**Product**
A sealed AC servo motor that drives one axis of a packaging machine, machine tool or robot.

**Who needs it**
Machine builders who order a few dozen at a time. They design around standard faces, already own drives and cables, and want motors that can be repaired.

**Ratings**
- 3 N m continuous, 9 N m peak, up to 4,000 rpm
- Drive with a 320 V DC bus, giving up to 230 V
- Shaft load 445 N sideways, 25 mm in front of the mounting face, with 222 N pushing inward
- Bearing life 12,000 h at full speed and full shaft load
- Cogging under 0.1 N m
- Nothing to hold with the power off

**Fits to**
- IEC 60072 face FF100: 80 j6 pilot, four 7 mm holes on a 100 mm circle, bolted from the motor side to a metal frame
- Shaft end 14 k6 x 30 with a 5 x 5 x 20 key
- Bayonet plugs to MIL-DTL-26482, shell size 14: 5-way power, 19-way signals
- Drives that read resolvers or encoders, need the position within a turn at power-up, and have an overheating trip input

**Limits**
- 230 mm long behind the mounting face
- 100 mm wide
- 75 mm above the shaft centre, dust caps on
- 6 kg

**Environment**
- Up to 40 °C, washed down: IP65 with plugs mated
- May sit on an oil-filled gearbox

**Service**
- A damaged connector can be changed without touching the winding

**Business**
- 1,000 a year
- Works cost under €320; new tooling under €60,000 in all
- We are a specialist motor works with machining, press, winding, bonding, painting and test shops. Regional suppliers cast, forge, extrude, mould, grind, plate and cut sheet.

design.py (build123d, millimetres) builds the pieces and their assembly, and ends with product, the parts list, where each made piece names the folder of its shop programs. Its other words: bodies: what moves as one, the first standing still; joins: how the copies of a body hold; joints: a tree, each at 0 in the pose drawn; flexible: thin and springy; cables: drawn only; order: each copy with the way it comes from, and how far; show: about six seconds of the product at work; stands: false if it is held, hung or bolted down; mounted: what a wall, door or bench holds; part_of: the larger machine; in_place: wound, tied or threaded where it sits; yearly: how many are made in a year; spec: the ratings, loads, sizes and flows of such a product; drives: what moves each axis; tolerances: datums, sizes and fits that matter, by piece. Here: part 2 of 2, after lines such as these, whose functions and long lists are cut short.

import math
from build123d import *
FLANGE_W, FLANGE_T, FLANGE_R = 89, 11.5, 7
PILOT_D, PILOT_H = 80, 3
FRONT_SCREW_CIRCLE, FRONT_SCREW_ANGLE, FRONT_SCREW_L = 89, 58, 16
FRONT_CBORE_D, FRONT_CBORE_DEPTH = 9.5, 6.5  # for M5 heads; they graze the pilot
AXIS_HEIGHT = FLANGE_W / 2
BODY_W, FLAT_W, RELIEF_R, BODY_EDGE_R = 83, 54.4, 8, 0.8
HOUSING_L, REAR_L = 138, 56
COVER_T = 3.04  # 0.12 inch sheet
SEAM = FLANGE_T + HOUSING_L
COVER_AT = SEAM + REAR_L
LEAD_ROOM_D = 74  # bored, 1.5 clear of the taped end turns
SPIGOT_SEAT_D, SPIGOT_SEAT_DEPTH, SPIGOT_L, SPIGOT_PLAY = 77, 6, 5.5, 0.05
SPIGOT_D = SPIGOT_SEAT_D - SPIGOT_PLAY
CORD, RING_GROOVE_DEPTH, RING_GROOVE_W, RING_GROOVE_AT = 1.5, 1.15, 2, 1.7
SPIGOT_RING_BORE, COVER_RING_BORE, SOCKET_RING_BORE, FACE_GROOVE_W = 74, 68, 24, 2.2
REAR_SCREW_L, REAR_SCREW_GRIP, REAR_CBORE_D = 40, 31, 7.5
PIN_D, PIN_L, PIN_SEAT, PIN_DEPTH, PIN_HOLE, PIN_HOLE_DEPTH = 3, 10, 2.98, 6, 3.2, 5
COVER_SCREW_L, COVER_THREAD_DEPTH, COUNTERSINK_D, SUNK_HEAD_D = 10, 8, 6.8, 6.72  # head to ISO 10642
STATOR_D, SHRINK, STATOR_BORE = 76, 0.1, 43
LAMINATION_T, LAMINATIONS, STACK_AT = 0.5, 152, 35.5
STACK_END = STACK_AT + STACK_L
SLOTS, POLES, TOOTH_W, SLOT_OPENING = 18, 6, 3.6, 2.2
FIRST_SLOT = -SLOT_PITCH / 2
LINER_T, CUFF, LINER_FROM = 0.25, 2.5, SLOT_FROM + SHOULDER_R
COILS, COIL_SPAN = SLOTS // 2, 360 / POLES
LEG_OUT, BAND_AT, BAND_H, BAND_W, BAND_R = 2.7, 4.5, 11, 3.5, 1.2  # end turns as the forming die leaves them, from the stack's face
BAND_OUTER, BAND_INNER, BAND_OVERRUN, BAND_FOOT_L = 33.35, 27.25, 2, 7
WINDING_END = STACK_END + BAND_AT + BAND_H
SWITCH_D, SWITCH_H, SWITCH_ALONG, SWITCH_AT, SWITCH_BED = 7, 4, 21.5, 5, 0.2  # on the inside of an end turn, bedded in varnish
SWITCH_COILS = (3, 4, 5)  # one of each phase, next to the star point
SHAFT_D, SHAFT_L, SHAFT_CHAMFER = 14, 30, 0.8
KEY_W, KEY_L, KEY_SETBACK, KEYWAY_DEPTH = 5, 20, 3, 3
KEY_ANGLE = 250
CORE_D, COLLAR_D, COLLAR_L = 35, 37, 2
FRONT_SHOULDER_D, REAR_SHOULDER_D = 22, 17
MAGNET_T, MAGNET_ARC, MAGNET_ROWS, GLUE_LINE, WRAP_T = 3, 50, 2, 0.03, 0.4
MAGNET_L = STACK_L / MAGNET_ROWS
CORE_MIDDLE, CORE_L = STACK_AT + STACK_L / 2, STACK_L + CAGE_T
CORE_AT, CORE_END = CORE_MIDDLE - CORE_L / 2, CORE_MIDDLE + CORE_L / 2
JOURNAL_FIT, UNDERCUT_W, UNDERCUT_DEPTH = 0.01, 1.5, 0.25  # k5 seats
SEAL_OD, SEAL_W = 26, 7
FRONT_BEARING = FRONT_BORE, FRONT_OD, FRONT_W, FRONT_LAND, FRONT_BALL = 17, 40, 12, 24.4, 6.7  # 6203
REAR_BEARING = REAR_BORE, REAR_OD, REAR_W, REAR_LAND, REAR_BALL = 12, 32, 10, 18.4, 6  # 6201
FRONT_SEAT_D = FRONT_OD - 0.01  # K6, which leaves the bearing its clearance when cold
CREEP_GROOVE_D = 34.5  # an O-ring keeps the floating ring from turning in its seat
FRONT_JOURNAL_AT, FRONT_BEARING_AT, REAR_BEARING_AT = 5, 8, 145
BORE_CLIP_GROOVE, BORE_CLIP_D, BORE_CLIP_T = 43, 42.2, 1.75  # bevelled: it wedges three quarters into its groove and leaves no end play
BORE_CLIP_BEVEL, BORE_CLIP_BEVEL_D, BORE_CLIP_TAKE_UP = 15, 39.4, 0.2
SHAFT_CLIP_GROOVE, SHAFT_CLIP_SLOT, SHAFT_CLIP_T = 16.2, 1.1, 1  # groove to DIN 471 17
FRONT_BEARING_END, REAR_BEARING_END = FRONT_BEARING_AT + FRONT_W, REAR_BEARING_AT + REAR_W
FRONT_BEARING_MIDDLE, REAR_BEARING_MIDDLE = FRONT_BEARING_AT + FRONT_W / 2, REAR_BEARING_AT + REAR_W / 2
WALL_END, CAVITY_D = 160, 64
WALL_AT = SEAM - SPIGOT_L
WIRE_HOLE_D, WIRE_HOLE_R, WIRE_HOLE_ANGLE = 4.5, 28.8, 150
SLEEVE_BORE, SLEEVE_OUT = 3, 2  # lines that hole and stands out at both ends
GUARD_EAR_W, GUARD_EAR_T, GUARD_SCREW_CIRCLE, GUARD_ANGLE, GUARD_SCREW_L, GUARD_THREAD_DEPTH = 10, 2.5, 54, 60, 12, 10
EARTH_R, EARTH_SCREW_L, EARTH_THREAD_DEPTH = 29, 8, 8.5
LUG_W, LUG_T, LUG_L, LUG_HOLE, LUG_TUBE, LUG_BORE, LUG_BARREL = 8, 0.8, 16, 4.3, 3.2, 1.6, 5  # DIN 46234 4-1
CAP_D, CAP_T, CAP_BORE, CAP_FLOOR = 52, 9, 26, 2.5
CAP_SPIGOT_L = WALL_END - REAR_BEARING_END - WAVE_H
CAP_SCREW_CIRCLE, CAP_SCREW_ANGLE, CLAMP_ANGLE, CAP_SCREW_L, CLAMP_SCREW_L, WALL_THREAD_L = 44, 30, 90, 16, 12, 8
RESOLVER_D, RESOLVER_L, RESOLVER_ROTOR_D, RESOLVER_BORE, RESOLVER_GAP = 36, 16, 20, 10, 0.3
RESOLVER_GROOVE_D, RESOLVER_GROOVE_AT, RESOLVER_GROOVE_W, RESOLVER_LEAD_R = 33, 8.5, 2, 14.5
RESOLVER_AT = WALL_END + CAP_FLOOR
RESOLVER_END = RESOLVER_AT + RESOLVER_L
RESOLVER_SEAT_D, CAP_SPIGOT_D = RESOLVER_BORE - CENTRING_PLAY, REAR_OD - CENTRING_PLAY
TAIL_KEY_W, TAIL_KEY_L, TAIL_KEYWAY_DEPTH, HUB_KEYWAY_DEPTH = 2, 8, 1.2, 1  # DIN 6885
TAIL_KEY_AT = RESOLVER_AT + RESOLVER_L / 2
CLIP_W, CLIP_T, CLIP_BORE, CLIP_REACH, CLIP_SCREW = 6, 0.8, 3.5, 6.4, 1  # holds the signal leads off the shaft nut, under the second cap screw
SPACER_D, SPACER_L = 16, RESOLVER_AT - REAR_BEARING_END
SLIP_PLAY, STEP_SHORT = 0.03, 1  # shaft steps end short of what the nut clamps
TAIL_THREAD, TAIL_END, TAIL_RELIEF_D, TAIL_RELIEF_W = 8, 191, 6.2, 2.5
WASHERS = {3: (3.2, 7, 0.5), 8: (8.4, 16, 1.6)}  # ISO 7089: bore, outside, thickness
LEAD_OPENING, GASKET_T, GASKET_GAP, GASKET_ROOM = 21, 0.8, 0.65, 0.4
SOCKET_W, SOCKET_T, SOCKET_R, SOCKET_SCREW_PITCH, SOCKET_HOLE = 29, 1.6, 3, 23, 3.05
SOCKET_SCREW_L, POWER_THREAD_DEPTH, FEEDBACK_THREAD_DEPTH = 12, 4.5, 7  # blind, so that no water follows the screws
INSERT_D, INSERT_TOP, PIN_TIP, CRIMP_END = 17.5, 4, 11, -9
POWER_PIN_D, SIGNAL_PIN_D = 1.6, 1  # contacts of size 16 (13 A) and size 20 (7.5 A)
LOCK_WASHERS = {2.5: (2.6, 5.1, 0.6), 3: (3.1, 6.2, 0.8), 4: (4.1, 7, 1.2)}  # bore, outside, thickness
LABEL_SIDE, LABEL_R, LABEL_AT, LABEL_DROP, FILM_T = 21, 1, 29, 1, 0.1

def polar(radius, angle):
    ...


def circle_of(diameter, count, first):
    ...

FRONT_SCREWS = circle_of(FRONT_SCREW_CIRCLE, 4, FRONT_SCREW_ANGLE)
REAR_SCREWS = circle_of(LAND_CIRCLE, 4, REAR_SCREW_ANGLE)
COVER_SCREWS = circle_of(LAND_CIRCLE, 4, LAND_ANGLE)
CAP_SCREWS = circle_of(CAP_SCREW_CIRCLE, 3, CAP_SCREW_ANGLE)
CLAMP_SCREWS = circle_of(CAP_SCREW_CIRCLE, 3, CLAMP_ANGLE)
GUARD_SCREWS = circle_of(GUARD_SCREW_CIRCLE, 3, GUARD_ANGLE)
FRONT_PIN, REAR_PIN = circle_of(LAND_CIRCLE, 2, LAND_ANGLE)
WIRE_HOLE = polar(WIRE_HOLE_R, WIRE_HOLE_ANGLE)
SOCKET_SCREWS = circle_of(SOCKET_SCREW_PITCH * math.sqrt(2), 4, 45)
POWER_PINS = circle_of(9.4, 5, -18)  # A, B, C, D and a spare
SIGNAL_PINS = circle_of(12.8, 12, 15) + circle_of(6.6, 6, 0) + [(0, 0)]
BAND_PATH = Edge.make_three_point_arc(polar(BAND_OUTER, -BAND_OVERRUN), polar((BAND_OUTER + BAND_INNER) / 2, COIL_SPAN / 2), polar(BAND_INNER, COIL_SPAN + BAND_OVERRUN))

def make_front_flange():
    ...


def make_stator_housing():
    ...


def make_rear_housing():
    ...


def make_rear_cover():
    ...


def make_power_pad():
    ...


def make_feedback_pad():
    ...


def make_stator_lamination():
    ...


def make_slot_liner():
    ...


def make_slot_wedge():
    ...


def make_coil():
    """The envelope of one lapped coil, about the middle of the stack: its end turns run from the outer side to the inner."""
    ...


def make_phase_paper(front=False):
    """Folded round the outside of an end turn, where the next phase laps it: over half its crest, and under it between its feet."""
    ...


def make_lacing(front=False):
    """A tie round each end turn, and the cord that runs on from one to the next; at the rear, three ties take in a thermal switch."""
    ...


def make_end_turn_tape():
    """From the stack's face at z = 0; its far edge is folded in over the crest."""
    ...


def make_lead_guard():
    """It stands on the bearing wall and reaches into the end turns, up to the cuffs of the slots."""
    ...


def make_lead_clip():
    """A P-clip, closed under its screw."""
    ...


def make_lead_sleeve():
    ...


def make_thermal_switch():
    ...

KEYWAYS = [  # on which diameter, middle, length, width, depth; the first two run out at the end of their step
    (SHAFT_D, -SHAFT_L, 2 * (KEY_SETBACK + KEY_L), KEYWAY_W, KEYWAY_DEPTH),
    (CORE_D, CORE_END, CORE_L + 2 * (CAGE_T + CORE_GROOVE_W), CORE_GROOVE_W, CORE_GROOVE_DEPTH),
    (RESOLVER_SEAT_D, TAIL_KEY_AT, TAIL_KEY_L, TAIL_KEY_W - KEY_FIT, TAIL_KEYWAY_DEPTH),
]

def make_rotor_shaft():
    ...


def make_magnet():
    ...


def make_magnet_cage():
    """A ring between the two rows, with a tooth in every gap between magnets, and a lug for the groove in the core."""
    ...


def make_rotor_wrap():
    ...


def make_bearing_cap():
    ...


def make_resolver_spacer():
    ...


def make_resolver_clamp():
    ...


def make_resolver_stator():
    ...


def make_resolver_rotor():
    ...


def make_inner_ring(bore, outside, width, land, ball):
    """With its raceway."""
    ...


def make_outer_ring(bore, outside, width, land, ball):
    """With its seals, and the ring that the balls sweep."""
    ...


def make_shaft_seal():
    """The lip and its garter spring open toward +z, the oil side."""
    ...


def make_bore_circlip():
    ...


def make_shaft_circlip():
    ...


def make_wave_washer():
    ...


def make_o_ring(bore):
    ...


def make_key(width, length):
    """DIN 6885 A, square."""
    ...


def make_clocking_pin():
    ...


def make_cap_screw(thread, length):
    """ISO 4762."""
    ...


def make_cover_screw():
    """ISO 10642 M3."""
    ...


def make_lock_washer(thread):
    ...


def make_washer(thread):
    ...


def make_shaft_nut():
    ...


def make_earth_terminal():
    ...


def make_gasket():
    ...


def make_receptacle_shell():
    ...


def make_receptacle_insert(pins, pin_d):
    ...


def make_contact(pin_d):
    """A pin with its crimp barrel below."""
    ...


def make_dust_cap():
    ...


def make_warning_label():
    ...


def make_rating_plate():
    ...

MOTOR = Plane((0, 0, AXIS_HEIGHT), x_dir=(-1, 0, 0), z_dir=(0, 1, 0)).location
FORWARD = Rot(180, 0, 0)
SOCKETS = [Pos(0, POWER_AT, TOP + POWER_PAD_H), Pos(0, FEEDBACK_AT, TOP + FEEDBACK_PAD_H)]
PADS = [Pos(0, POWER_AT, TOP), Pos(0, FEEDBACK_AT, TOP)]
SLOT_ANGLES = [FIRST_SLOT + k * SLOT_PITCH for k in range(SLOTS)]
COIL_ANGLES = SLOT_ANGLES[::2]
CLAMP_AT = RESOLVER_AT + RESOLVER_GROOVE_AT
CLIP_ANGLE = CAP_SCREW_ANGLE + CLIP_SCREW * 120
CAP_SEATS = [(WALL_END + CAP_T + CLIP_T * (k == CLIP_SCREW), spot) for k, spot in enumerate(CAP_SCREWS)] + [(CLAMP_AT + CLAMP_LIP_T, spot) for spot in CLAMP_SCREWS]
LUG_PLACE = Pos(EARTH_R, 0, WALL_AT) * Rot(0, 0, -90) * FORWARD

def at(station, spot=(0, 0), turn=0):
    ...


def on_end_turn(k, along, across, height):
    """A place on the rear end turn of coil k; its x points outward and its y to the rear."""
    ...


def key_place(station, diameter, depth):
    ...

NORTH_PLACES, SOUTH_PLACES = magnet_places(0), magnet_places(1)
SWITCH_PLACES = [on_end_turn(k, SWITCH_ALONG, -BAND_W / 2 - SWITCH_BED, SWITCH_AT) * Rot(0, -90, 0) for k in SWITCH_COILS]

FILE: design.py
if __name__ == "__main__":
    lamination, liner, wedge, coil, magnet = make_stator_lamination(), make_slot_liner(), make_slot_wedge(), make_coil(), make_magnet()
    spigot_ring, pin, gasket, clamp = make_o_ring(SPIGOT_RING_BORE), make_clocking_pin(), make_gasket(), make_resolver_clamp()
    shell, dust_cap, label = make_receptacle_shell(), make_dust_cap(), make_warning_label()
    power_contact, signal_contact = make_contact(POWER_PIN_D), make_contact(SIGNAL_PIN_D)
    front_screw, rear_screw, cover_screw = make_cap_screw(5, FRONT_SCREW_L), make_cap_screw(4, REAR_SCREW_L), make_cover_screw()
    cap_screw, socket_screw, socket_washer = make_cap_screw(3, CAP_SCREW_L), make_cap_screw(2.5, SOCKET_SCREW_L), make_lock_washer(2.5)
    tape, socket_ring, cap_washer = make_end_turn_tape(), make_o_ring(SOCKET_RING_BORE), make_lock_washer(3)
    front_paper, rear_paper, switch = make_phase_paper(front=True), make_phase_paper(), make_thermal_switch()
    clamp_screw, guard_screw, guard_washer = make_cap_screw(3, CLAMP_SCREW_L), make_cap_screw(3, GUARD_SCREW_L), make_washer(3)
    ring_middle = RING_GROOVE_AT + RING_GROOVE_W / 2
    assembly = Compound(children=[
        at(0) * make_front_flange(),  # Front flange-1
        at(FLANGE_T) * make_stator_housing(),  # Stator housing-1
        at(SEAM) * make_rear_housing(),  # Rear housing-1
        at(COVER_AT) * make_rear_cover(),  # Rear cover-1
        *[at(station) * spigot_ring for station in (FLANGE_T + ring_middle, SEAM - ring_middle)],  # Spigot O-ring
        at(COVER_AT - RING_GROOVE_DEPTH / 2) * make_o_ring(COVER_RING_BORE),  # Cover O-ring-1
        *[place * pin for place in (at(FLANGE_T + PIN_DEPTH - PIN_L, FRONT_PIN), at(SEAM - PIN_DEPTH, REAR_PIN))],  # Clocking pin
        *[at(FRONT_CBORE_DEPTH, spot) * FORWARD * front_screw for spot in FRONT_SCREWS],  # Flange screw, thread lock
        *[at(SEAM + REAR_SCREW_GRIP, spot) * rear_screw for spot in REAR_SCREWS],  # Rear housing screw, thread lock
        *[at(COVER_AT + COVER_T - (COUNTERSINK_D - SUNK_HEAD_D) / 2, spot) * cover_screw for spot in COVER_SCREWS],  # Cover screw, thread lock
        *[at(STACK_AT + k * LAMINATION_T) * lamination for k in range(LAMINATIONS)],  # Stator lamination
        *[at(STACK_AT - CUFF, turn=angle) * liner for angle in SLOT_ANGLES],  # Slot liner
        *[at(STACK_AT - CUFF, turn=angle) * wedge for angle in SLOT_ANGLES],  # Slot wedge
        *[at(CORE_MIDDLE, turn=angle) * coil for angle in COIL_ANGLES],  # Stator coil
        *[at(CORE_MIDDLE, turn=angle) * front_paper for angle in COIL_ANGLES],  # Front phase paper
        *[at(CORE_MIDDLE, turn=angle) * rear_paper for angle in COIL_ANGLES],  # Rear phase paper
        *[place * switch for place in SWITCH_PLACES],  # Thermal switch
        at(CORE_MIDDLE, turn=FIRST_SLOT) * make_lacing(front=True),  # Front lacing-1
        at(CORE_MIDDLE, turn=FIRST_SLOT) * make_lacing(),  # Rear lacing-1
        *[place * tape for place in (at(STACK_AT) * FORWARD, at(STACK_END))],  # End turn tape
        at(WALL_AT, WIRE_HOLE) * make_lead_sleeve(),  # Lead sleeve-1
        at(WALL_AT, turn=GUARD_ANGLE) * FORWARD * make_lead_guard(),  # Lead guard-1
        *[at(WALL_AT - GUARD_EAR_T, spot) * FORWARD * guard_washer for spot in GUARD_SCREWS],  # Guard washer
        *[at(WALL_AT - GUARD_EAR_T - WASHERS[3][2], spot) * FORWARD * guard_screw for spot in GUARD_SCREWS],  # Guard screw, thread lock
        at(0, turn=KEY_ANGLE) * make_rotor_shaft(),  # Rotor shaft-1
        at(CORE_MIDDLE, turn=KEY_ANGLE) * make_magnet_cage(),  # Magnet cage-1
        *[at(station, turn=angle) * magnet for station, angle in NORTH_PLACES],  # Rotor magnet, north out
        *[at(station, turn=angle) * magnet for station, angle in SOUTH_PLACES],  # Rotor magnet, south out
        at(CORE_AT) * make_rotor_wrap(),  # Rotor wrap-1
        key_place(KEY_SETBACK + KEY_L / 2 - SHAFT_L, SHAFT_D, KEYWAY_DEPTH) * make_key(KEY_W, KEY_L),  # Key-1
        key_place(TAIL_KEY_AT, RESOLVER_SEAT_D, TAIL_KEYWAY_DEPTH) * make_key(TAIL_KEY_W, TAIL_KEY_L),  # Resolver key-1
        at(SEAL_W - PILOT_H) * FORWARD * make_shaft_seal(),  # Shaft seal-1
        at(FRONT_BEARING_AT) * make_inner_ring(*FRONT_BEARING),  # Front bearing inner ring-1
        at(FRONT_BEARING_AT) * make_outer_ring(*FRONT_BEARING),  # Front bearing outer ring-1
        at(FRONT_BEARING_END) * make_bore_circlip(),  # Bore circlip-1
        at(FRONT_BEARING_AT - SHAFT_CLIP_T) * make_shaft_circlip(),  # Shaft circlip-1
        at(REAR_BEARING_AT) * make_inner_ring(*REAR_BEARING),  # Rear bearing inner ring-1
        at(REAR_BEARING_AT) * make_outer_ring(*REAR_BEARING),  # Rear bearing outer ring-1
        at(REAR_BEARING_MIDDLE) * make_o_ring(REAR_OD),  # Bearing O-ring-1
        at(REAR_BEARING_END) * make_wave_washer(),  # Wave washer-1
        at(WALL_END) * make_bearing_cap(),  # Bearing cap-1
        at(REAR_BEARING_END) * make_resolver_spacer(),  # Resolver spacer-1
        at(RESOLVER_AT, turn=KEY_ANGLE) * make_resolver_rotor(),  # Resolver rotor-1
        at(RESOLVER_AT) * make_resolver_stator(),  # Resolver stator-1
        at(RESOLVER_END) * make_washer(TAIL_THREAD),  # Shaft washer-1
        at(RESOLVER_END + WASHERS[TAIL_THREAD][2]) * make_shaft_nut(),  # Shaft nut-1
        *[at(CLAMP_AT, spot) * clamp for spot in CLAMP_SCREWS],  # Resolver clamp
        at(WALL_END + CAP_T, CAP_SCREWS[CLIP_SCREW], CLIP_ANGLE) * make_lead_clip(),  # Lead clip-1
        *[at(station, spot) * cap_washer for station, spot in CAP_SEATS],  # Cap lock washer
        *[at(station + LOCK_WASHERS[3][2], spot) * cap_screw for station, spot in CAP_SEATS[:3]],  # Bearing cap screw
        *[at(station + LOCK_WASHERS[3][2], spot) * clamp_screw for station, spot in CAP_SEATS[3:]],  # Clamp screw
        MOTOR * LUG_PLACE * make_earth_terminal(),  # Earth terminal-1
        MOTOR * LUG_PLACE * Pos(0, 0, LUG_T) * make_lock_washer(4),  # Earth lock washer-1
        MOTOR * LUG_PLACE * Pos(0, 0, LUG_T + LOCK_WASHERS[4][2]) * make_cap_screw(4, EARTH_SCREW_L),  # Earth screw-1
        PADS[0] * make_power_pad(),  # Power pad-1
        PADS[1] * make_feedback_pad(),  # Feedback pad-1
        *[place * Pos(0, 0, (GASKET_GAP - GASKET_T) / 2) * gasket for place in PADS],  # Gasket
        *[socket * Pos(0, 0, -RING_GROOVE_DEPTH / 2) * socket_ring for socket in SOCKETS],  # Receptacle O-ring
        SOCKETS[0] * shell,  # Power receptacle shell-1
        SOCKETS[0] * make_receptacle_insert(POWER_PINS, POWER_PIN_D),  # Power receptacle insert-1
        *[SOCKETS[0] * Pos(*spot) * power_contact for spot in POWER_PINS],  # Power contact
        SOCKETS[1] * shell,  # Feedback receptacle shell-1
        SOCKETS[1] * make_receptacle_insert(SIGNAL_PINS, SIGNAL_PIN_D),  # Feedback receptacle insert-1
        *[SOCKETS[1] * Pos(*spot) * signal_contact for spot in SIGNAL_PINS],  # Feedback contact
        *[socket * Pos(*spot, SOCKET_T) * socket_washer for socket in SOCKETS for spot in SOCKET_SCREWS],  # Receptacle lock washer
        *[socket * Pos(*spot, SOCKET_T + LOCK_WASHERS[2.5][2]) * socket_screw for socket in SOCKETS for spot in SOCKET_SCREWS],  # Receptacle screw
        *[socket * Pos(0, 0, SOCKET_T) * dust_cap for socket in SOCKETS],  # Dust cap
        *[Plane((side * BODY_W / 2, LABEL_AT, AXIS_HEIGHT - LABEL_DROP), x_dir=(0, side, 0), z_dir=(side, 0, 0)).location * label for side in (-1, 1)],  # Warning label
        at(COVER_AT + COVER_T) * make_rating_plate(),  # Rating plate-1
    ])


def copies(name, count):
    return [f"{name}-{k + 1}" for k in range(count)]


def put(names, way, travel):
    return {"put": [names] if isinstance(names, str) else names, "from": way, "travel": travel}


def point(station, radius=0, angle=0):
    x, y = polar(radius, angle)
    return [-x, station, AXIS_HEIGHT + y]


def outward(angle):
    x, y = polar(1, angle)
    return [-x, 0, y]


FRONT, REAR, UP, DOWN = [0, -1, 0], [0, 1, 0], [0, 0, 1], [0, 0, -1]
STACK, LINERS, WEDGES = copies("Stator lamination", LAMINATIONS), copies("Slot liner", SLOTS), copies("Slot wedge", SLOTS)
WINDING, SWITCHES = copies("Stator coil", COILS), copies("Thermal switch", len(SWITCH_COILS))
PAPERS, LACINGS = copies("Front phase paper", COILS) + copies("Rear phase paper", COILS), ["Front lacing-1", "Rear lacing-1"]
MAGNETS = copies("Rotor magnet, north out", len(NORTH_PLACES)) + copies("Rotor magnet, south out", len(SOUTH_PLACES))
POWER_SOCKET = ["Power receptacle shell-1", "Power receptacle insert-1", *copies("Power contact", len(POWER_PINS))]
FEEDBACK_SOCKET = ["Feedback receptacle shell-1", "Feedback receptacle insert-1", *copies("Feedback contact", len(SIGNAL_PINS))]
SOCKET_WASHERS, SOCKET_BOLTS = copies("Receptacle lock washer", 8), copies("Receptacle screw", 8)
TAPES, CAP_WASHERS = copies("End turn tape", 2), copies("Cap lock washer", len(CAP_SEATS))
POWER_RECEPTACLE = "bayonet receptacle MIL-DTL-26482, box mount, 14-5, 5 removable crimp pins size 16, 13 A 600 V"
FEEDBACK_RECEPTACLE = "bayonet receptacle MIL-DTL-26482, box mount, 14-19, 19 removable crimp pins size 20, 7.5 A"
RESOLVER = "frameless brushless resolver size 15, 36 x 16, bore 10 with keyway 2, two poles, 7 V 10 kHz, ratio 0.5, 155 C"
MAGNET = "neodymium arc magnet N38UH, R20.5 x R17.5 x 38, 50 degrees, magnetised radially"
PAPER = "aramid and polyester insulating paper NMN, class F, 0.2 thick"
LACING = "braided aramid lacing tape, flat, 1.5 x 0.2, class H"
SLOT_STOCK = "aramid-faced polyester laminate NMN, class F (155 C), IEC 60626"
BEARING_STOCK = "sealed (2RS), clearance C3, grease for 150 C"


def lead(d, finish, *stops):
    return {"d": d, "finish": finish, "through": [["frame", list(spot), list(way)] for spot, way in stops]}


def barrel(socket, spot):
    """The stop of a lead in the crimp barrel of a contact."""
    return (SOCKETS[socket] * Pos(*spot, CRIMP_END)).position, UP


def stop(station, radius, angle, rear=0, out=0, turn=0):
    """A stop of a lead, with its heading: to the rear, outward, and round the axis."""
    return Vector(*point(station, radius, angle)), (Vector(*REAR) * rear + Vector(*outward(angle)) * out + Vector(*outward(angle + 90)) * turn).normalized()


def bearing_of(spot):
    """The angle of a point about the motor's axis."""
    return math.degrees(math.atan2(spot.Z - AXIS_HEIGHT, -spot.X)) % 360


def coil_end(k, inner):
    """Where a wire leaves the bare half of the crest of coil k."""
    return on_end_turn(k, BAND_PATH.length if inner else BAND_FOOT_L - 2, -BAND_W / 4, BAND_H).position


def switch_end(k, side):
    """Where a lead leaves the rim of switch k, beside the tie: side 1 is further round the axis."""
    return (SWITCH_PLACES[k] * Pos(*polar(SWITCH_D / 2, 115 + side * 20), SWITCH_H / 2)).position


def link(d, finish, start, end):
    """A sleeved wire that arches over the end turns."""
    way, rise = (end - start).normalized(), Vector(0, WINDING_END + LINK_RISE - start.Y, 0)
    return lead(d, finish, (start, REAR), (start + rise + way * rise.Y, way), (end + rise - way * rise.Y, way), (end, FRONT))


def rise_to(pin, station, side):
    """The last stops of a power lead, which comes round the lead room from that side of its contact."""
    end = barrel(0, POWER_PINS[pin])
    return stop(station, LOOP_OUT, bearing_of(end[0]) + side * 17, turn=-side), end


def phase_stops(k, pin, station, side):
    """Round the guard and back along the housing: slack to lift the receptacle out."""
    start = coil_end(k, True)
    far = bearing_of(start) + side * 22
    loop = stop(station, LOOP_IN, far, turn=side), stop(station, (LOOP_IN + LOOP_OUT) / 2, far + side * 10, out=1), stop(station, LOOP_OUT, far, turn=-side)
    return (start, REAR), *loop, *rise_to(pin, station, side)


def earth_stops():
    """Down from the ring terminal and back round the guard, with more slack than the phases."""
    start = (MOTOR * LUG_PLACE * Pos(LUG_L - LUG_W / 2, 0, LUG_TUBE / 2)).position
    loop = stop(start.Y, LOOP_OUT, -38, turn=-1), stop((start.Y + EARTH_LOOP_AT) / 2, LOOP_OUT, -47, rear=-1)
    return (start, DOWN), *loop, *[stop(EARTH_LOOP_AT, LOOP_OUT, angle, turn=1) for angle in (-38, 15)], *rise_to(3, EARTH_LOOP_AT, -1)


def clip_stops(k, pin):
    """Signal lead k through the clip and on to its contact."""
    x, y = CLIP_WIRES[k]
    station, radius = WALL_END + CAP_T + CLIP_T + CLIP_BORE / 2 + y, CAP_SCREW_CIRCLE / 2 + CLIP_REACH + x
    end = barrel(1, SIGNAL_PINS[pin])
    under = end[0] + Vector(5, -3, -10)
    return *[stop(station, radius, CLIP_ANGLE + side * 6, turn=-1) for side in (1, -1)], (under, Vector(-2, 1, 1).normalized()), end


def resolver_stops(k):
    angle = CLIP_ANGLE + 22 + 4 * k
    return stop(RESOLVER_END, RESOLVER_LEAD_R, angle, rear=1), stop(RESOLVER_END + 5, RESOLVER_LEAD_R + 5, angle, out=1), stop(RESOLVER_END - 1, CAP_D / 2 + 1, angle - 3, rear=-1, turn=-0.3), *clip_stops(k, k)


def switch_stops(k, start, *way):
    """From a thermal switch through the sleeve, and in a curl beside the bearing cap to the clip."""
    radius = WIRE_HOLE_R + (k - 0.5) * SLEEVE_BORE / 2
    sleeve = [stop(station, radius, WIRE_HOLE_ANGLE, rear=1) for station in (WALL_AT - SLEEVE_OUT, WALL_END + SLEEVE_OUT)]
    curl = stop(WALL_END + 5.5, radius, WIRE_HOLE_ANGLE + 7, turn=1), stop(WALL_END + 9, radius, WIRE_HOLE_ANGLE + 14, rear=1)
    return (start, REAR), *way, *sleeve, *curl, *clip_stops(6 + k, 10 + k)


def fit(diameter, z, size, **more):
    """The band of a round face about a piece's axis."""
    return {"at": [diameter / 2, 0, z], "size": size, **more}


def shoulder(radius, z, place=0.05):
    """A face in the chains that set the circlip's seat, the wave washer's height and the resolver's place along the shaft."""
    return {"at": [0, -radius, z], "place": place}


def keyway_fit(diameter, middle, length, width, depth, band):
    """The band of a keyway's width, on its round end."""
    return {"at": [(diameter - depth) / 2, 0, middle + length / 2], "size": band}


SHAFT_BAND, PILOT_BAND, JOURNAL_BAND, SEAT_BAND = [0, 0.012], [-0.009, 0.012], [-0.008, 0], [-0.003, 0.013]  # about k6, j6, k5 and K6, on the sizes as drawn
KEYWAY_BAND, TAIL_KEYWAY_BAND, RESOLVER_BAND, CAP_BAND = [-0.022, 0.008], [-0.011, 0.014], [0, 0.009], [-0.005, 0.011]  # P9, P9, about g6 and g6
TOLERANCES = {
    "Front flange": {
        "general": "ISO 2768-mK",
        "datums": [[FLANGE_W / 2 - 2, 0, 0], [PILOT_D / 2, 0, -PILOT_H / 2]],
        "features": [fit(PILOT_D, -PILOT_H / 2, PILOT_BAND), fit(SPIGOT_D, FLANGE_T + RING_GROOVE_AT / 2, "h7"), fit(FRONT_SEAT_D, FRONT_BEARING_MIDDLE, SEAT_BAND, position=0.04, ra=0.8), fit(SEAL_OD, 0, "H8"),
                     shoulder(FRONT_OD / 2 - 2, FRONT_BEARING_AT), shoulder(BORE_CLIP_GROOVE / 2 - 1, FRONT_BEARING_END - BORE_CLIP_TAKE_UP, 0.03), shoulder(BODY_W / 2, FLANGE_T)],
    },
    "Stator housing": {
        "general": "ISO 2768-mK",
        "datums": [[BODY_W / 2 - 1, 0, 0], [SPIGOT_SEAT_D / 2, 0, SPIGOT_SEAT_DEPTH / 2]],
        "features": [fit(SPIGOT_SEAT_D, SPIGOT_SEAT_DEPTH / 2, "H7"), fit(STATOR_D, HOUSING_L / 2, "JS7"), fit(SPIGOT_SEAT_D, HOUSING_L - SPIGOT_SEAT_DEPTH / 2, "H7", position=0.05),
                     fit(LEAD_ROOM_D, WINDING_END - FLANGE_T, "H10"), shoulder(BODY_W / 2 - 1, HOUSING_L)],
    },
    "Rear housing": {
        "general": "ISO 2768-mK",
        "datums": [[BODY_W / 2 - 1, 0, 0], [SPIGOT_D / 2, 0, -RING_GROOVE_AT / 2]],
        "features": [fit(SPIGOT_D, -RING_GROOVE_AT / 2, "h7"), fit(REAR_OD, REAR_BEARING_END - SEAM - 2, "H7", position=0.04, ra=0.8), fit(CREEP_GROOVE_D, REAR_BEARING_MIDDLE - SEAM, "H9"),
                     shoulder(CAP_D / 2, WALL_END - SEAM)],
    },
    "Bearing cap": {
        "general": "ISO 2768-fH",
        "datums": [[0, CAP_D / 2 - 1, 0], [CAP_SPIGOT_D / 2, 0, -CAP_SPIGOT_L / 2]],
        "features": [fit(CAP_SPIGOT_D, -CAP_SPIGOT_L / 2, CAP_BAND), fit(RESOLVER_D, (CAP_FLOOR + CAP_T) / 2, "H6", position=0.025),
                     shoulder(CAP_BORE / 2 + 1, -CAP_SPIGOT_L), shoulder(CAP_BORE / 2 + 1, CAP_FLOOR)],
    },
    "Resolver spacer": {
        "general": "ISO 2768-fH",
        "datums": [[(REAR_BORE + SPACER_D) / 4, 0, 0], [REAR_BORE / 2, 0, SPACER_L / 2]],
        "features": [fit(REAR_BORE, SPACER_L / 2, "H8"), shoulder((REAR_BORE + SPACER_D) / 4, SPACER_L)],
    },
    "Rotor shaft": {
        "general": "ISO 2768-mK",
        "datums": [[FRONT_SHOULDER_D / 2 - 1, 0, FRONT_BEARING_END], [(FRONT_BORE + JOURNAL_FIT) / 2, 0, FRONT_BEARING_MIDDLE]],
        "features": [fit(SHAFT_D, -PILOT_H, SHAFT_BAND, ra=0.4), fit(FRONT_BORE + JOURNAL_FIT, FRONT_BEARING_MIDDLE, JOURNAL_BAND, ra=0.4), fit(REAR_BORE + JOURNAL_FIT, REAR_BEARING_MIDDLE, JOURNAL_BAND, ra=0.4),
                     fit(CORE_D, CORE_AT + MAGNET_L / 2, "h8", position=0.04), fit(REAR_BORE - SLIP_PLAY, REAR_BEARING_END + SPACER_L / 2, "h6"), fit(RESOLVER_SEAT_D, RESOLVER_AT + 2, RESOLVER_BAND, position=0.02),
                     keyway_fit(*KEYWAYS[0], KEYWAY_BAND), keyway_fit(*KEYWAYS[2], TAIL_KEYWAY_BAND), shoulder(REAR_SHOULDER_D / 2 - 1, REAR_BEARING_AT)],
    },
}

LOOP_IN, LOOP_OUT, LINK_RISE, EARTH_LOOP_AT, SWITCH_RUN_AT = 23.8, 33.4, 4.3, 133, 136.5  # radii and stations in the lead room
PHASE_LOOPS = [(2, 135.5, -1), (1, 137, 1), (0, 133, 1)]  # contact, station and side of each phase lead's loop
CLIP_WIRES = [(0, 0), *circle_of(2.1, 7, 180)]
SWITCH_RUN = [stop(SWITCH_RUN_AT, WIRE_HOLE_R, WIRE_HOLE_ANGLE + angle, turn=-1) for angle in (60, 12)]
CABLES = [
    *[lead(1.6, f"{colour} plastic", *phase_stops(k, *PHASE_LOOPS[k])) for k, colour in enumerate(("red", "white", "black"))],
    lead(1.6, "green plastic", *earth_stops()),
    *[link(1.3, "white plastic", coil_end(k, False), coil_end(k - 3, True)) for k in (0, 1, 2, 6, 7, 8)],
    *[link(1.3, "white plastic", coil_end(k, False), coil_end(4, False)) for k in (3, 5)],
    *[link(0.9, "yellow plastic", switch_end(k, 1), switch_end(k + 1, -1)) for k in (0, 1)],
    lead(0.9, "yellow plastic", *switch_stops(0, switch_end(0, -1))),
    lead(0.9, "yellow plastic", *switch_stops(1, switch_end(2, 1), *SWITCH_RUN)),
    *[lead(0.9, f"{colour} plastic", *resolver_stops(k)) for k, colour in enumerate(("red", "black", "yellow", "blue", "white", "brown"))],
]

product = {
    "name": "Brushless AC servo motor, 89 mm frame, with resolver",
    "yearly": 1000,
    "pieces": {
        "Front flange": {"folder": "front_flange", "material": "aluminium 6061-T6", "finish": "bright machined aluminium"},
        "Stator housing": {"folder": "stator_housing", "material": "aluminium 6063-T6", "finish": "black paint"},
        "Rear housing": {"folder": "rear_housing", "material": "aluminium 6061-T6", "finish": "black paint"},
        "Rear cover": {"folder": "rear_cover", "material": "aluminium 5052-H32", "finish": "black paint"},
        "Power pad": {"folder": "power_pad", "material": "aluminium 6061-T6", "finish": "black paint"},
        "Feedback pad": {"folder": "feedback_pad", "material": "aluminium 6061-T6", "finish": "black paint"},
        "Stator lamination": {"folder": "stator_lamination", "material": "electrical steel M400-50A", "finish": "grey steel"},
        "Slot liner": {"folder": "slot_liner", "material": "PET", "stock": SLOT_STOCK, "finish": "white plastic"},  # cut from class F laminate, which is worked like its PET core
        "Slot wedge": {"folder": "slot_wedge", "material": "PET", "stock": SLOT_STOCK, "finish": "white plastic"},  # the same laminate
        "Lead guard": {"folder": "lead_guard", "material": "PPS-GF40", "finish": "#6b5a3c plastic"},
        "Magnet cage": {"folder": "magnet_cage", "material": "PPS-GF40", "finish": "#6b5a3c plastic"},
        "Rotor shaft": {"folder": "rotor_shaft", "material": "steel C45", "finish": "bright steel"},
        "Bearing cap": {"folder": "bearing_cap", "material": "aluminium 6061-T6", "finish": "aluminium"},
        "Resolver spacer": {"folder": "resolver_spacer", "material": "stainless steel 303", "finish": "stainless steel"},
        "Resolver clamp": {"folder": "resolver_clamp", "material": "stainless steel 303", "finish": "stainless steel"},
        "Stator coil": {"bought": "enamelled copper winding wire 2 x 0.65 mm, 200 C, 36 turns", "material": "copper", "finish": "copper", "grams": 60},
        "Front phase paper": {"bought": PAPER, "material": "aramid paper", "finish": "#efe6c8 plastic", "grams": 0.1, "flexible": True},  # cut from the roll, and folded on the coil
        "Rear phase paper": {"bought": PAPER, "material": "aramid paper", "finish": "#efe6c8 plastic", "grams": 0.1, "flexible": True},
        "Front lacing": {"bought": LACING, "material": "aramid cord", "finish": "white fabric", "grams": 0.2},
        "Rear lacing": {"bought": LACING, "material": "aramid cord", "finish": "white fabric", "grams": 0.2},
        "End turn tape": {"bought": "glass cloth insulating tape, adhesive, class F, 16 x 0.2, two layers", "material": "glass fibre", "finish": "white plastic", "grams": 2},
        "Lead sleeve": {"bought": "silicone sleeving 3 x 4.5, 20 long, 200 C", "material": "silicone", "finish": "white rubber", "grams": 0.2},
        "Thermal switch": {"bought": "bimetal thermal cut-out switch, normally closed, 140 C, 250 V 2.5 A, in an insulating cap for 2 kV", "material": "steel", "finish": "white plastic", "grams": 1},
        "Rotor magnet, north out": {"bought": f"{MAGNET}, north pole outside, marked red", "material": "neodymium", "finish": "nickel", "grams": 14},
        "Rotor magnet, south out": {"bought": f"{MAGNET}, south pole outside", "material": "neodymium", "finish": "nickel", "grams": 14},
        "Rotor wrap": {"bought": "glass banding tape with epoxy, 0.2 x 10, two layers", "material": "glass fibre", "finish": "#c9b98a plastic", "grams": 7},
        "Front bearing inner ring": {"bought": "BEARING 6203", "stock": BEARING_STOCK},
        "Front bearing outer ring": {"bought": "BEARING 6203", "stock": BEARING_STOCK},
        "Rear bearing inner ring": {"bought": "BEARING 6201", "stock": BEARING_STOCK},
        "Rear bearing outer ring": {"bought": "BEARING 6201", "stock": BEARING_STOCK},
        "Bore circlip": {"bought": "bevelled bore circlip 40 x 1.75, 15 degrees, for a groove of 43", "material": "spring steel", "finish": "blackened spring steel", "grams": 5, "flexible": True},
        "Shaft circlip": {"bought": "shaft circlip without lugs (snap ring) 17 x 1, groove 16.2 x 1.1", "material": "spring steel", "finish": "blackened spring steel", "grams": 0.7, "flexible": True},
        "Wave washer": {"bought": "wave spring washer for bearing 6201, 31.6 x 24.8 x 0.4, 90 N", "material": "spring steel", "finish": "bright steel", "grams": 0.9, "flexible": True},
        "Shaft seal": {"bought": "rotary shaft seal 14 x 26 x 7, type A, FKM", "material": "rubber FKM", "finish": "black rubber", "grams": 6},
        "Key": {"bought": "parallel key DIN6885 A 5 x 5 x 20, steel C45", "material": "steel C45", "finish": "bright steel", "grams": 3.7},
        "Resolver key": {"bought": "parallel key DIN6885 A 2 x 2 x 8, steel C45", "material": "steel C45", "finish": "bright steel", "grams": 0.2},
        "Bearing O-ring": {"bought": "ORING 32x1.5", "material": "rubber FKM"},
        "Spigot O-ring": {"bought": "ORING 74x1.5", "material": "rubber FKM"},

        "Cover O-ring": {"bought": "ORING 68x1.5", "material": "rubber FKM"},
        "Receptacle O-ring": {"bought": "ORING 24x1.5", "material": "rubber FKM"},
        "Gasket": {"bought": "flange gasket for receptacles of shell size 14, 0.8 thick", "material": "rubber CR", "finish": "black rubber", "grams": 0.5},
        "Resolver stator": {"bought": RESOLVER, "material": "steel and copper", "finish": "steel", "grams": 60},
        "Resolver rotor": {"bought": RESOLVER, "material": "steel and copper", "finish": "copper", "grams": 25},
        "Power receptacle shell": {"bought": POWER_RECEPTACLE, "material": "aluminium", "finish": "#26261c paint", "grams": 8},  # both shells have a dark conductive plating
        "Power receptacle insert": {"bought": POWER_RECEPTACLE, "material": "rubber CR", "finish": "black rubber", "grams": 3},
        "Power contact": {"bought": POWER_RECEPTACLE, "material": "brass", "finish": "gold", "grams": 0.4},
        "Feedback receptacle shell": {"bought": FEEDBACK_RECEPTACLE, "material": "aluminium", "finish": "#26261c paint", "grams": 8},
        "Feedback receptacle insert": {"bought": FEEDBACK_RECEPTACLE, "material": "rubber CR", "finish": "black rubber", "grams": 3},
        "Feedback contact": {"bought": FEEDBACK_RECEPTACLE, "material": "brass", "finish": "gold", "grams": 0.2},
        "Dust cap": {"bought": "push-on dust cap for receptacles of shell size 14", "material": "LDPE", "finish": "#e8d820 plastic", "grams": 1.8},
        "Lead clip": {"bought": "P-clip 3.5 mm, band 6 wide, insulated steel, M3", "material": "steel", "finish": "black plastic", "grams": 0.5},
        "Earth terminal": {"bought": "bare ring terminal DIN 46234 4-1, 0.5 to 1 mm2, M4", "material": "copper, tinned", "finish": "tin", "grams": 0.7},
        "Earth lock washer": {"bought": "spring lock washer M4, DIN 7980, square section, 4.1 x 7 x 1.2", "material": "zinc steel", "finish": "zinc steel", "grams": 0.2},
        "Earth screw": {"bought": "ISO4762 M4x8", "finish": "zinc steel"},
        "Flange screw, thread lock": {"bought": "ISO4762 M5x16", "finish": "blackened steel"},
        "Rear housing screw, thread lock": {"bought": "ISO4762 M4x40", "finish": "blackened steel"},
        "Cover screw, thread lock": {"bought": "ISO10642 M3x10", "finish": "blackened steel"},
        "Guard screw, thread lock": {"bought": "ISO4762 M3x12", "finish": "blackened steel"},
        "Guard washer": {"bought": "ISO7089 M3"},
        "Bearing cap screw": {"bought": "ISO4762 M3x16", "finish": "blackened steel"},
        "Clamp screw": {"bought": "ISO4762 M3x12", "finish": "blackened steel"},
        "Cap lock washer": {"bought": "spring lock washer M3, DIN 127 B, 3.1 x 6.2 x 0.8", "material": "zinc steel", "finish": "zinc steel", "grams": 0.1},
        "Receptacle screw": {"bought": "ISO4762 M2.5x12", "finish": "stainless steel"},
        "Receptacle lock washer": {"bought": "spring lock washer M2.5, DIN 127 B, 2.6 x 5.1 x 0.6", "material": "stainless steel", "finish": "stainless steel", "grams": 0.1},
        "Shaft washer": {"bought": "ISO7089 M8"},
        "Shaft nut": {"bought": "ISO7040 M8"},
        "Clocking pin": {"bought": "ISO2338 3x10"},
        "Warning label": {"bought": "self-adhesive hot-surface label ISO 7010 W017, 20 mm", "material": "PET", "finish": "#f0c814 plastic", "grams": 0.03},
        "Rating plate": {"bought": "self-adhesive foil rating plate 50 x 32", "material": "aluminium", "finish": "aluminium", "grams": 0.4},
    },
    "bodies": {
        "frame": ["Front flange-1"],
        "rotor": ["Rotor shaft-1", "Magnet cage-1", *MAGNETS, "Rotor wrap-1", "Key-1", "Resolver key-1", "Front bearing inner ring-1", "Shaft circlip-1", "Rear bearing inner ring-1", "Resolver spacer-1", "Resolver rotor-1", "Shaft washer-1", "Shaft nut-1"],
    },
    "joins": [
        *[[a, b, "glue"] for a, b in zip(STACK, STACK[1:])],  # bonding varnish
        *[[sheet, "Stator housing-1", "press"] for sheet in STACK],  # shrunk in with retaining compound, which holds when the hot housing has lost 0.06 of the fit
        *[[liner, STACK[0], "glue"] for liner in LINERS],  # the impregnating varnish bonds each liner to every lamination
        *[[coil, parts[(2 * k + step) % SLOTS], "glue"] for k, coil in enumerate(WINDING) for step in (0, 3) for parts in (LINERS, WEDGES)],
        *[[tape, WINDING[0], "glue"] for tape in TAPES],  # it sticks to all nine coils
        *[[paper, coil, "glue"] for paper, coil in zip(PAPERS, 2 * WINDING)],
        *[[lacing, coil, "tie"] for lacing in LACINGS for coil in WINDING],
        *[[switch, WINDING[k], "glue"] for switch, k in zip(SWITCHES, SWITCH_COILS)],
        ["Lead sleeve-1", "Rear housing-1", "glue"],  # silicone adhesive
        *[[part, "Rotor shaft-1", "glue"] for part in ("Magnet cage-1", *MAGNETS)],
        *[["Rotor wrap-1", magnet, "glue"] for magnet in MAGNETS],
        ["Key-1", "Rotor shaft-1", "press"],
        ["Resolver key-1", "Rotor shaft-1", "press"],
        ["Front bearing inner ring-1", "Rotor shaft-1", "press"],
        ["Rear bearing inner ring-1", "Rotor shaft-1", "press"],
        ["Front bearing outer ring-1", "Front flange-1", "press"],  # with retaining compound for 175 C, which keeps the ring from creeping when the warm flange has lost the fit
        ["Shaft seal-1", "Front flange-1", "press"],  # its rubber is sold 0.2 oversize and drawn as fitted
        ["Bore circlip-1", "Front flange-1", "snap"],
        ["Shaft circlip-1", "Rotor shaft-1", "snap"],
        *[[pin, "Stator housing-1", "press"] for pin in copies("Clocking pin", 2)],
        ["Dust cap-1", POWER_SOCKET[0], "press"],
        ["Dust cap-2", FEEDBACK_SOCKET[0], "press"],
        *[[label, "Stator housing-1", "glue"] for label in copies("Warning label", 2)],
        ["Rating plate-1", "Rear cover-1", "glue"],
    ],
    "joints": [{"name": "output shaft", "type": "hinge", "on": "frame", "moves": "rotor", "at": point(0), "axis": FRONT}],
    "drives": [{"joint": "output shaft", "by": [STACK[LAMINATIONS // 4], MAGNETS[0]], "rated": 3, "peak": 9, "speed": 24000, "brake": False}],
    # Motor supply: three phases from the outside drive (320 V bus), up to 230 V; hot, 0.6 N m an ampere: 5 A rated, 15 A peak; pins A, B, C (13 A continuous) and leads of 1 mm2 to coils 1 to 3.
    # Each phase runs on through two more coils by sleeved links, to the star point at coil 5. Pin D: earth lead of 1 mm2 to the ring terminal.
    # The faces between flange, housings, pads and receptacles are masked from paint, and carry the earth on.
    # Resolver: 7 V, 10 kHz, 50 mA from the drive; excitation, sine and cosine pairs on six feedback pins.
    # Thermal switches: one on each phase, in series; they open 15 K under class F. 24 V, 10 mA from the drive's trip input, on two feedback pins.
    # No brake; fuses, current limit and stop circuit are in the drive.
    "cables": CABLES,
    "order": [
        {"group": "stator", "steps": [
            {"put": [STACK[0]]},
            *[put(sheet, REAR, 5) for sheet in STACK[1:]],
            put(LINERS, REAR, 85),
            put(WEDGES, FRONT, 100),  # they ride in with the coils
            *[{"put": [coil], "in_place": "wound"} for coil in WINDING],  # wound on forms, drawn in through the slot openings and pressed to size
            *[{"put": [paper], "in_place": "wound"} for paper in PAPERS],
            *[put(switch, list(place.z_axis.direction), 10) for switch, place in zip(SWITCHES, SWITCH_PLACES)],
            *[{"put": [lacing], "in_place": "tied"} for lacing in LACINGS],
            *[{"put": [tape], "in_place": "wound"} for tape in TAPES],  # then the stator is dipped in class H varnish, baked 2 h at 160 C, gauged and flash-tested
        ]},
        {"group": "rear end", "steps": [
            {"put": ["Rear housing-1"]},
            put("Spigot O-ring-2", FRONT, 10),
            put("Bearing O-ring-1", FRONT, 10),
            put("Lead sleeve-1", FRONT, 25),
            put("Earth terminal-1", FRONT, 10),
            put("Earth lock washer-1", FRONT, 10),
            put("Earth screw-1", FRONT, 15),
            put("Lead guard-1", FRONT, 10),
            put(copies("Guard washer", 3), FRONT, 35),
            put(copies("Guard screw, thread lock", 3), FRONT, 45),
        ]},
        {"group": "front end", "steps": [
            {"put": ["Front flange-1"]},
            put("Spigot O-ring-1", REAR, 20),
            put(["Front bearing inner ring-1", "Front bearing outer ring-1"], REAR, 25),
            put("Bore circlip-1", REAR, 15),
        ]},
        {"group": "rotor", "steps": [
            {"put": ["Rotor shaft-1"]},
            put("Magnet cage-1", REAR, 125),
            *[put(magnet, outward(angle + MAGNET_ARC / 2), 15) for magnet, (_, angle) in zip(MAGNETS, NORTH_PLACES + SOUTH_PLACES)],  # a fixture clamps both rows against the collar while the glue cures
            {"put": ["Rotor wrap-1"], "in_place": "wound"},
            put("Resolver key-1", outward(KEY_ANGLE), 10),
            put(["Rear bearing inner ring-1", "Rear bearing outer ring-1"], REAR, 45),
            put("@front end", FRONT, 60),
            put("Shaft circlip-1", FRONT, 45),
        ]},
        {"put": ["Stator housing-1"]},
        put("@stator", FRONT, 125),  # into the housing at 150 C
        put("Clocking pin-1", FRONT, 10),
        put("Clocking pin-2", REAR, 10),
        put("@rear end", REAR, 45),  # the power leads are held up through their opening meanwhile
        put(copies("Rear housing screw, thread lock", 4), REAR, 70),
        put("@rotor", FRONT, 185),  # balanced, and guided by a fixture against the magnets' pull; it passes inside the guard
        put(copies("Flange screw, thread lock", 4), FRONT, 25),
        put("Resolver spacer-1", REAR, 55),
        put("Wave washer-1", REAR, 55),
        put("Bearing cap-1", REAR, 55),
        put("Lead clip-1", REAR, 55),
        put(CAP_WASHERS[:3], REAR, 55),
        put(copies("Bearing cap screw", 3), REAR, 55),
        put(["Resolver rotor-1", "Resolver stator-1"], REAR, 50),
        put("Shaft washer-1", REAR, 30),
        put("Shaft nut-1", REAR, 30),
        *[{"put": [clamp], "path": [[2 * v for v in outward(CLAMP_ANGLE + 120 * k)], [0, 45, 0]]} for k, clamp in enumerate(copies("Resolver clamp", 3))],
        put(CAP_WASHERS[3:], REAR, 50),
        put(copies("Clamp screw", 3), REAR, 50),  # tightened once the resolver is turned to electrical zero
        put(copies("Gasket", 2), UP, 10),
        put(["Power pad-1", "Feedback pad-1"], UP, 10),
        put(copies("Receptacle O-ring", 2), UP, 10),
        put(POWER_SOCKET, UP, 20),  # the leads come up through gasket, pad and O-ring, and their crimped pins click into the keyed insert
        put(FEEDBACK_SOCKET, UP, 20),  # the slack of its leads is drawn back through the clip, from the open rear
        put(SOCKET_WASHERS, UP, 15),
        put(SOCKET_BOLTS, UP, 30),
        put("Cover O-ring-1", REAR, 10),
        put("Rear cover-1", REAR, 10),
        put(copies("Cover screw, thread lock", 4), REAR, 15),
        put("Shaft seal-1", FRONT, 40),
        put("Key-1", outward(KEY_ANGLE), 10),
        put("Warning label-1", [-1, 0, 0], 10),
        put("Warning label-2", [1, 0, 0], 10),
        put("Rating plate-1", REAR, 10),
        put(copies("Dust cap", 2), UP, 20),
    ],
    "show": [
        {"move": {"output shaft": 180}, "seconds": 1},
        {"move": {"output shaft": 90}, "seconds": 0.7},
        {"move": {"output shaft": 1170}, "seconds": 2.6, "steady": True},
        {"move": {"output shaft": 720}, "seconds": 1.7},
    ],
    "tolerances": TOLERANCES,
    "stands": False,
    "mounted": ["Front flange-1"],
    "part_of": "servo axis of a machine tool or robot",
    "spec": {
        "size": [FLANGE_W, SHAFT_L + COVER_AT + COVER_T, None],
        "grams": 5000,
        "volts": 230,
        "watts": 1400,
        "ip": 65,  # with the plugs mated
        "rpm": 4000,
        "mates": [["Front flange-1", "PCD 100"]],
        "loads": [
            {"on": "Rotor shaft-1", "newtons": 445, "way": DOWN, "at": point(-25)},
            {"on": "Rotor shaft-1", "newtons": 222, "way": REAR, "at": point(-SHAFT_L)},
            {"joint": "output shaft", "newton_metres": 9},
        ],
    },
}
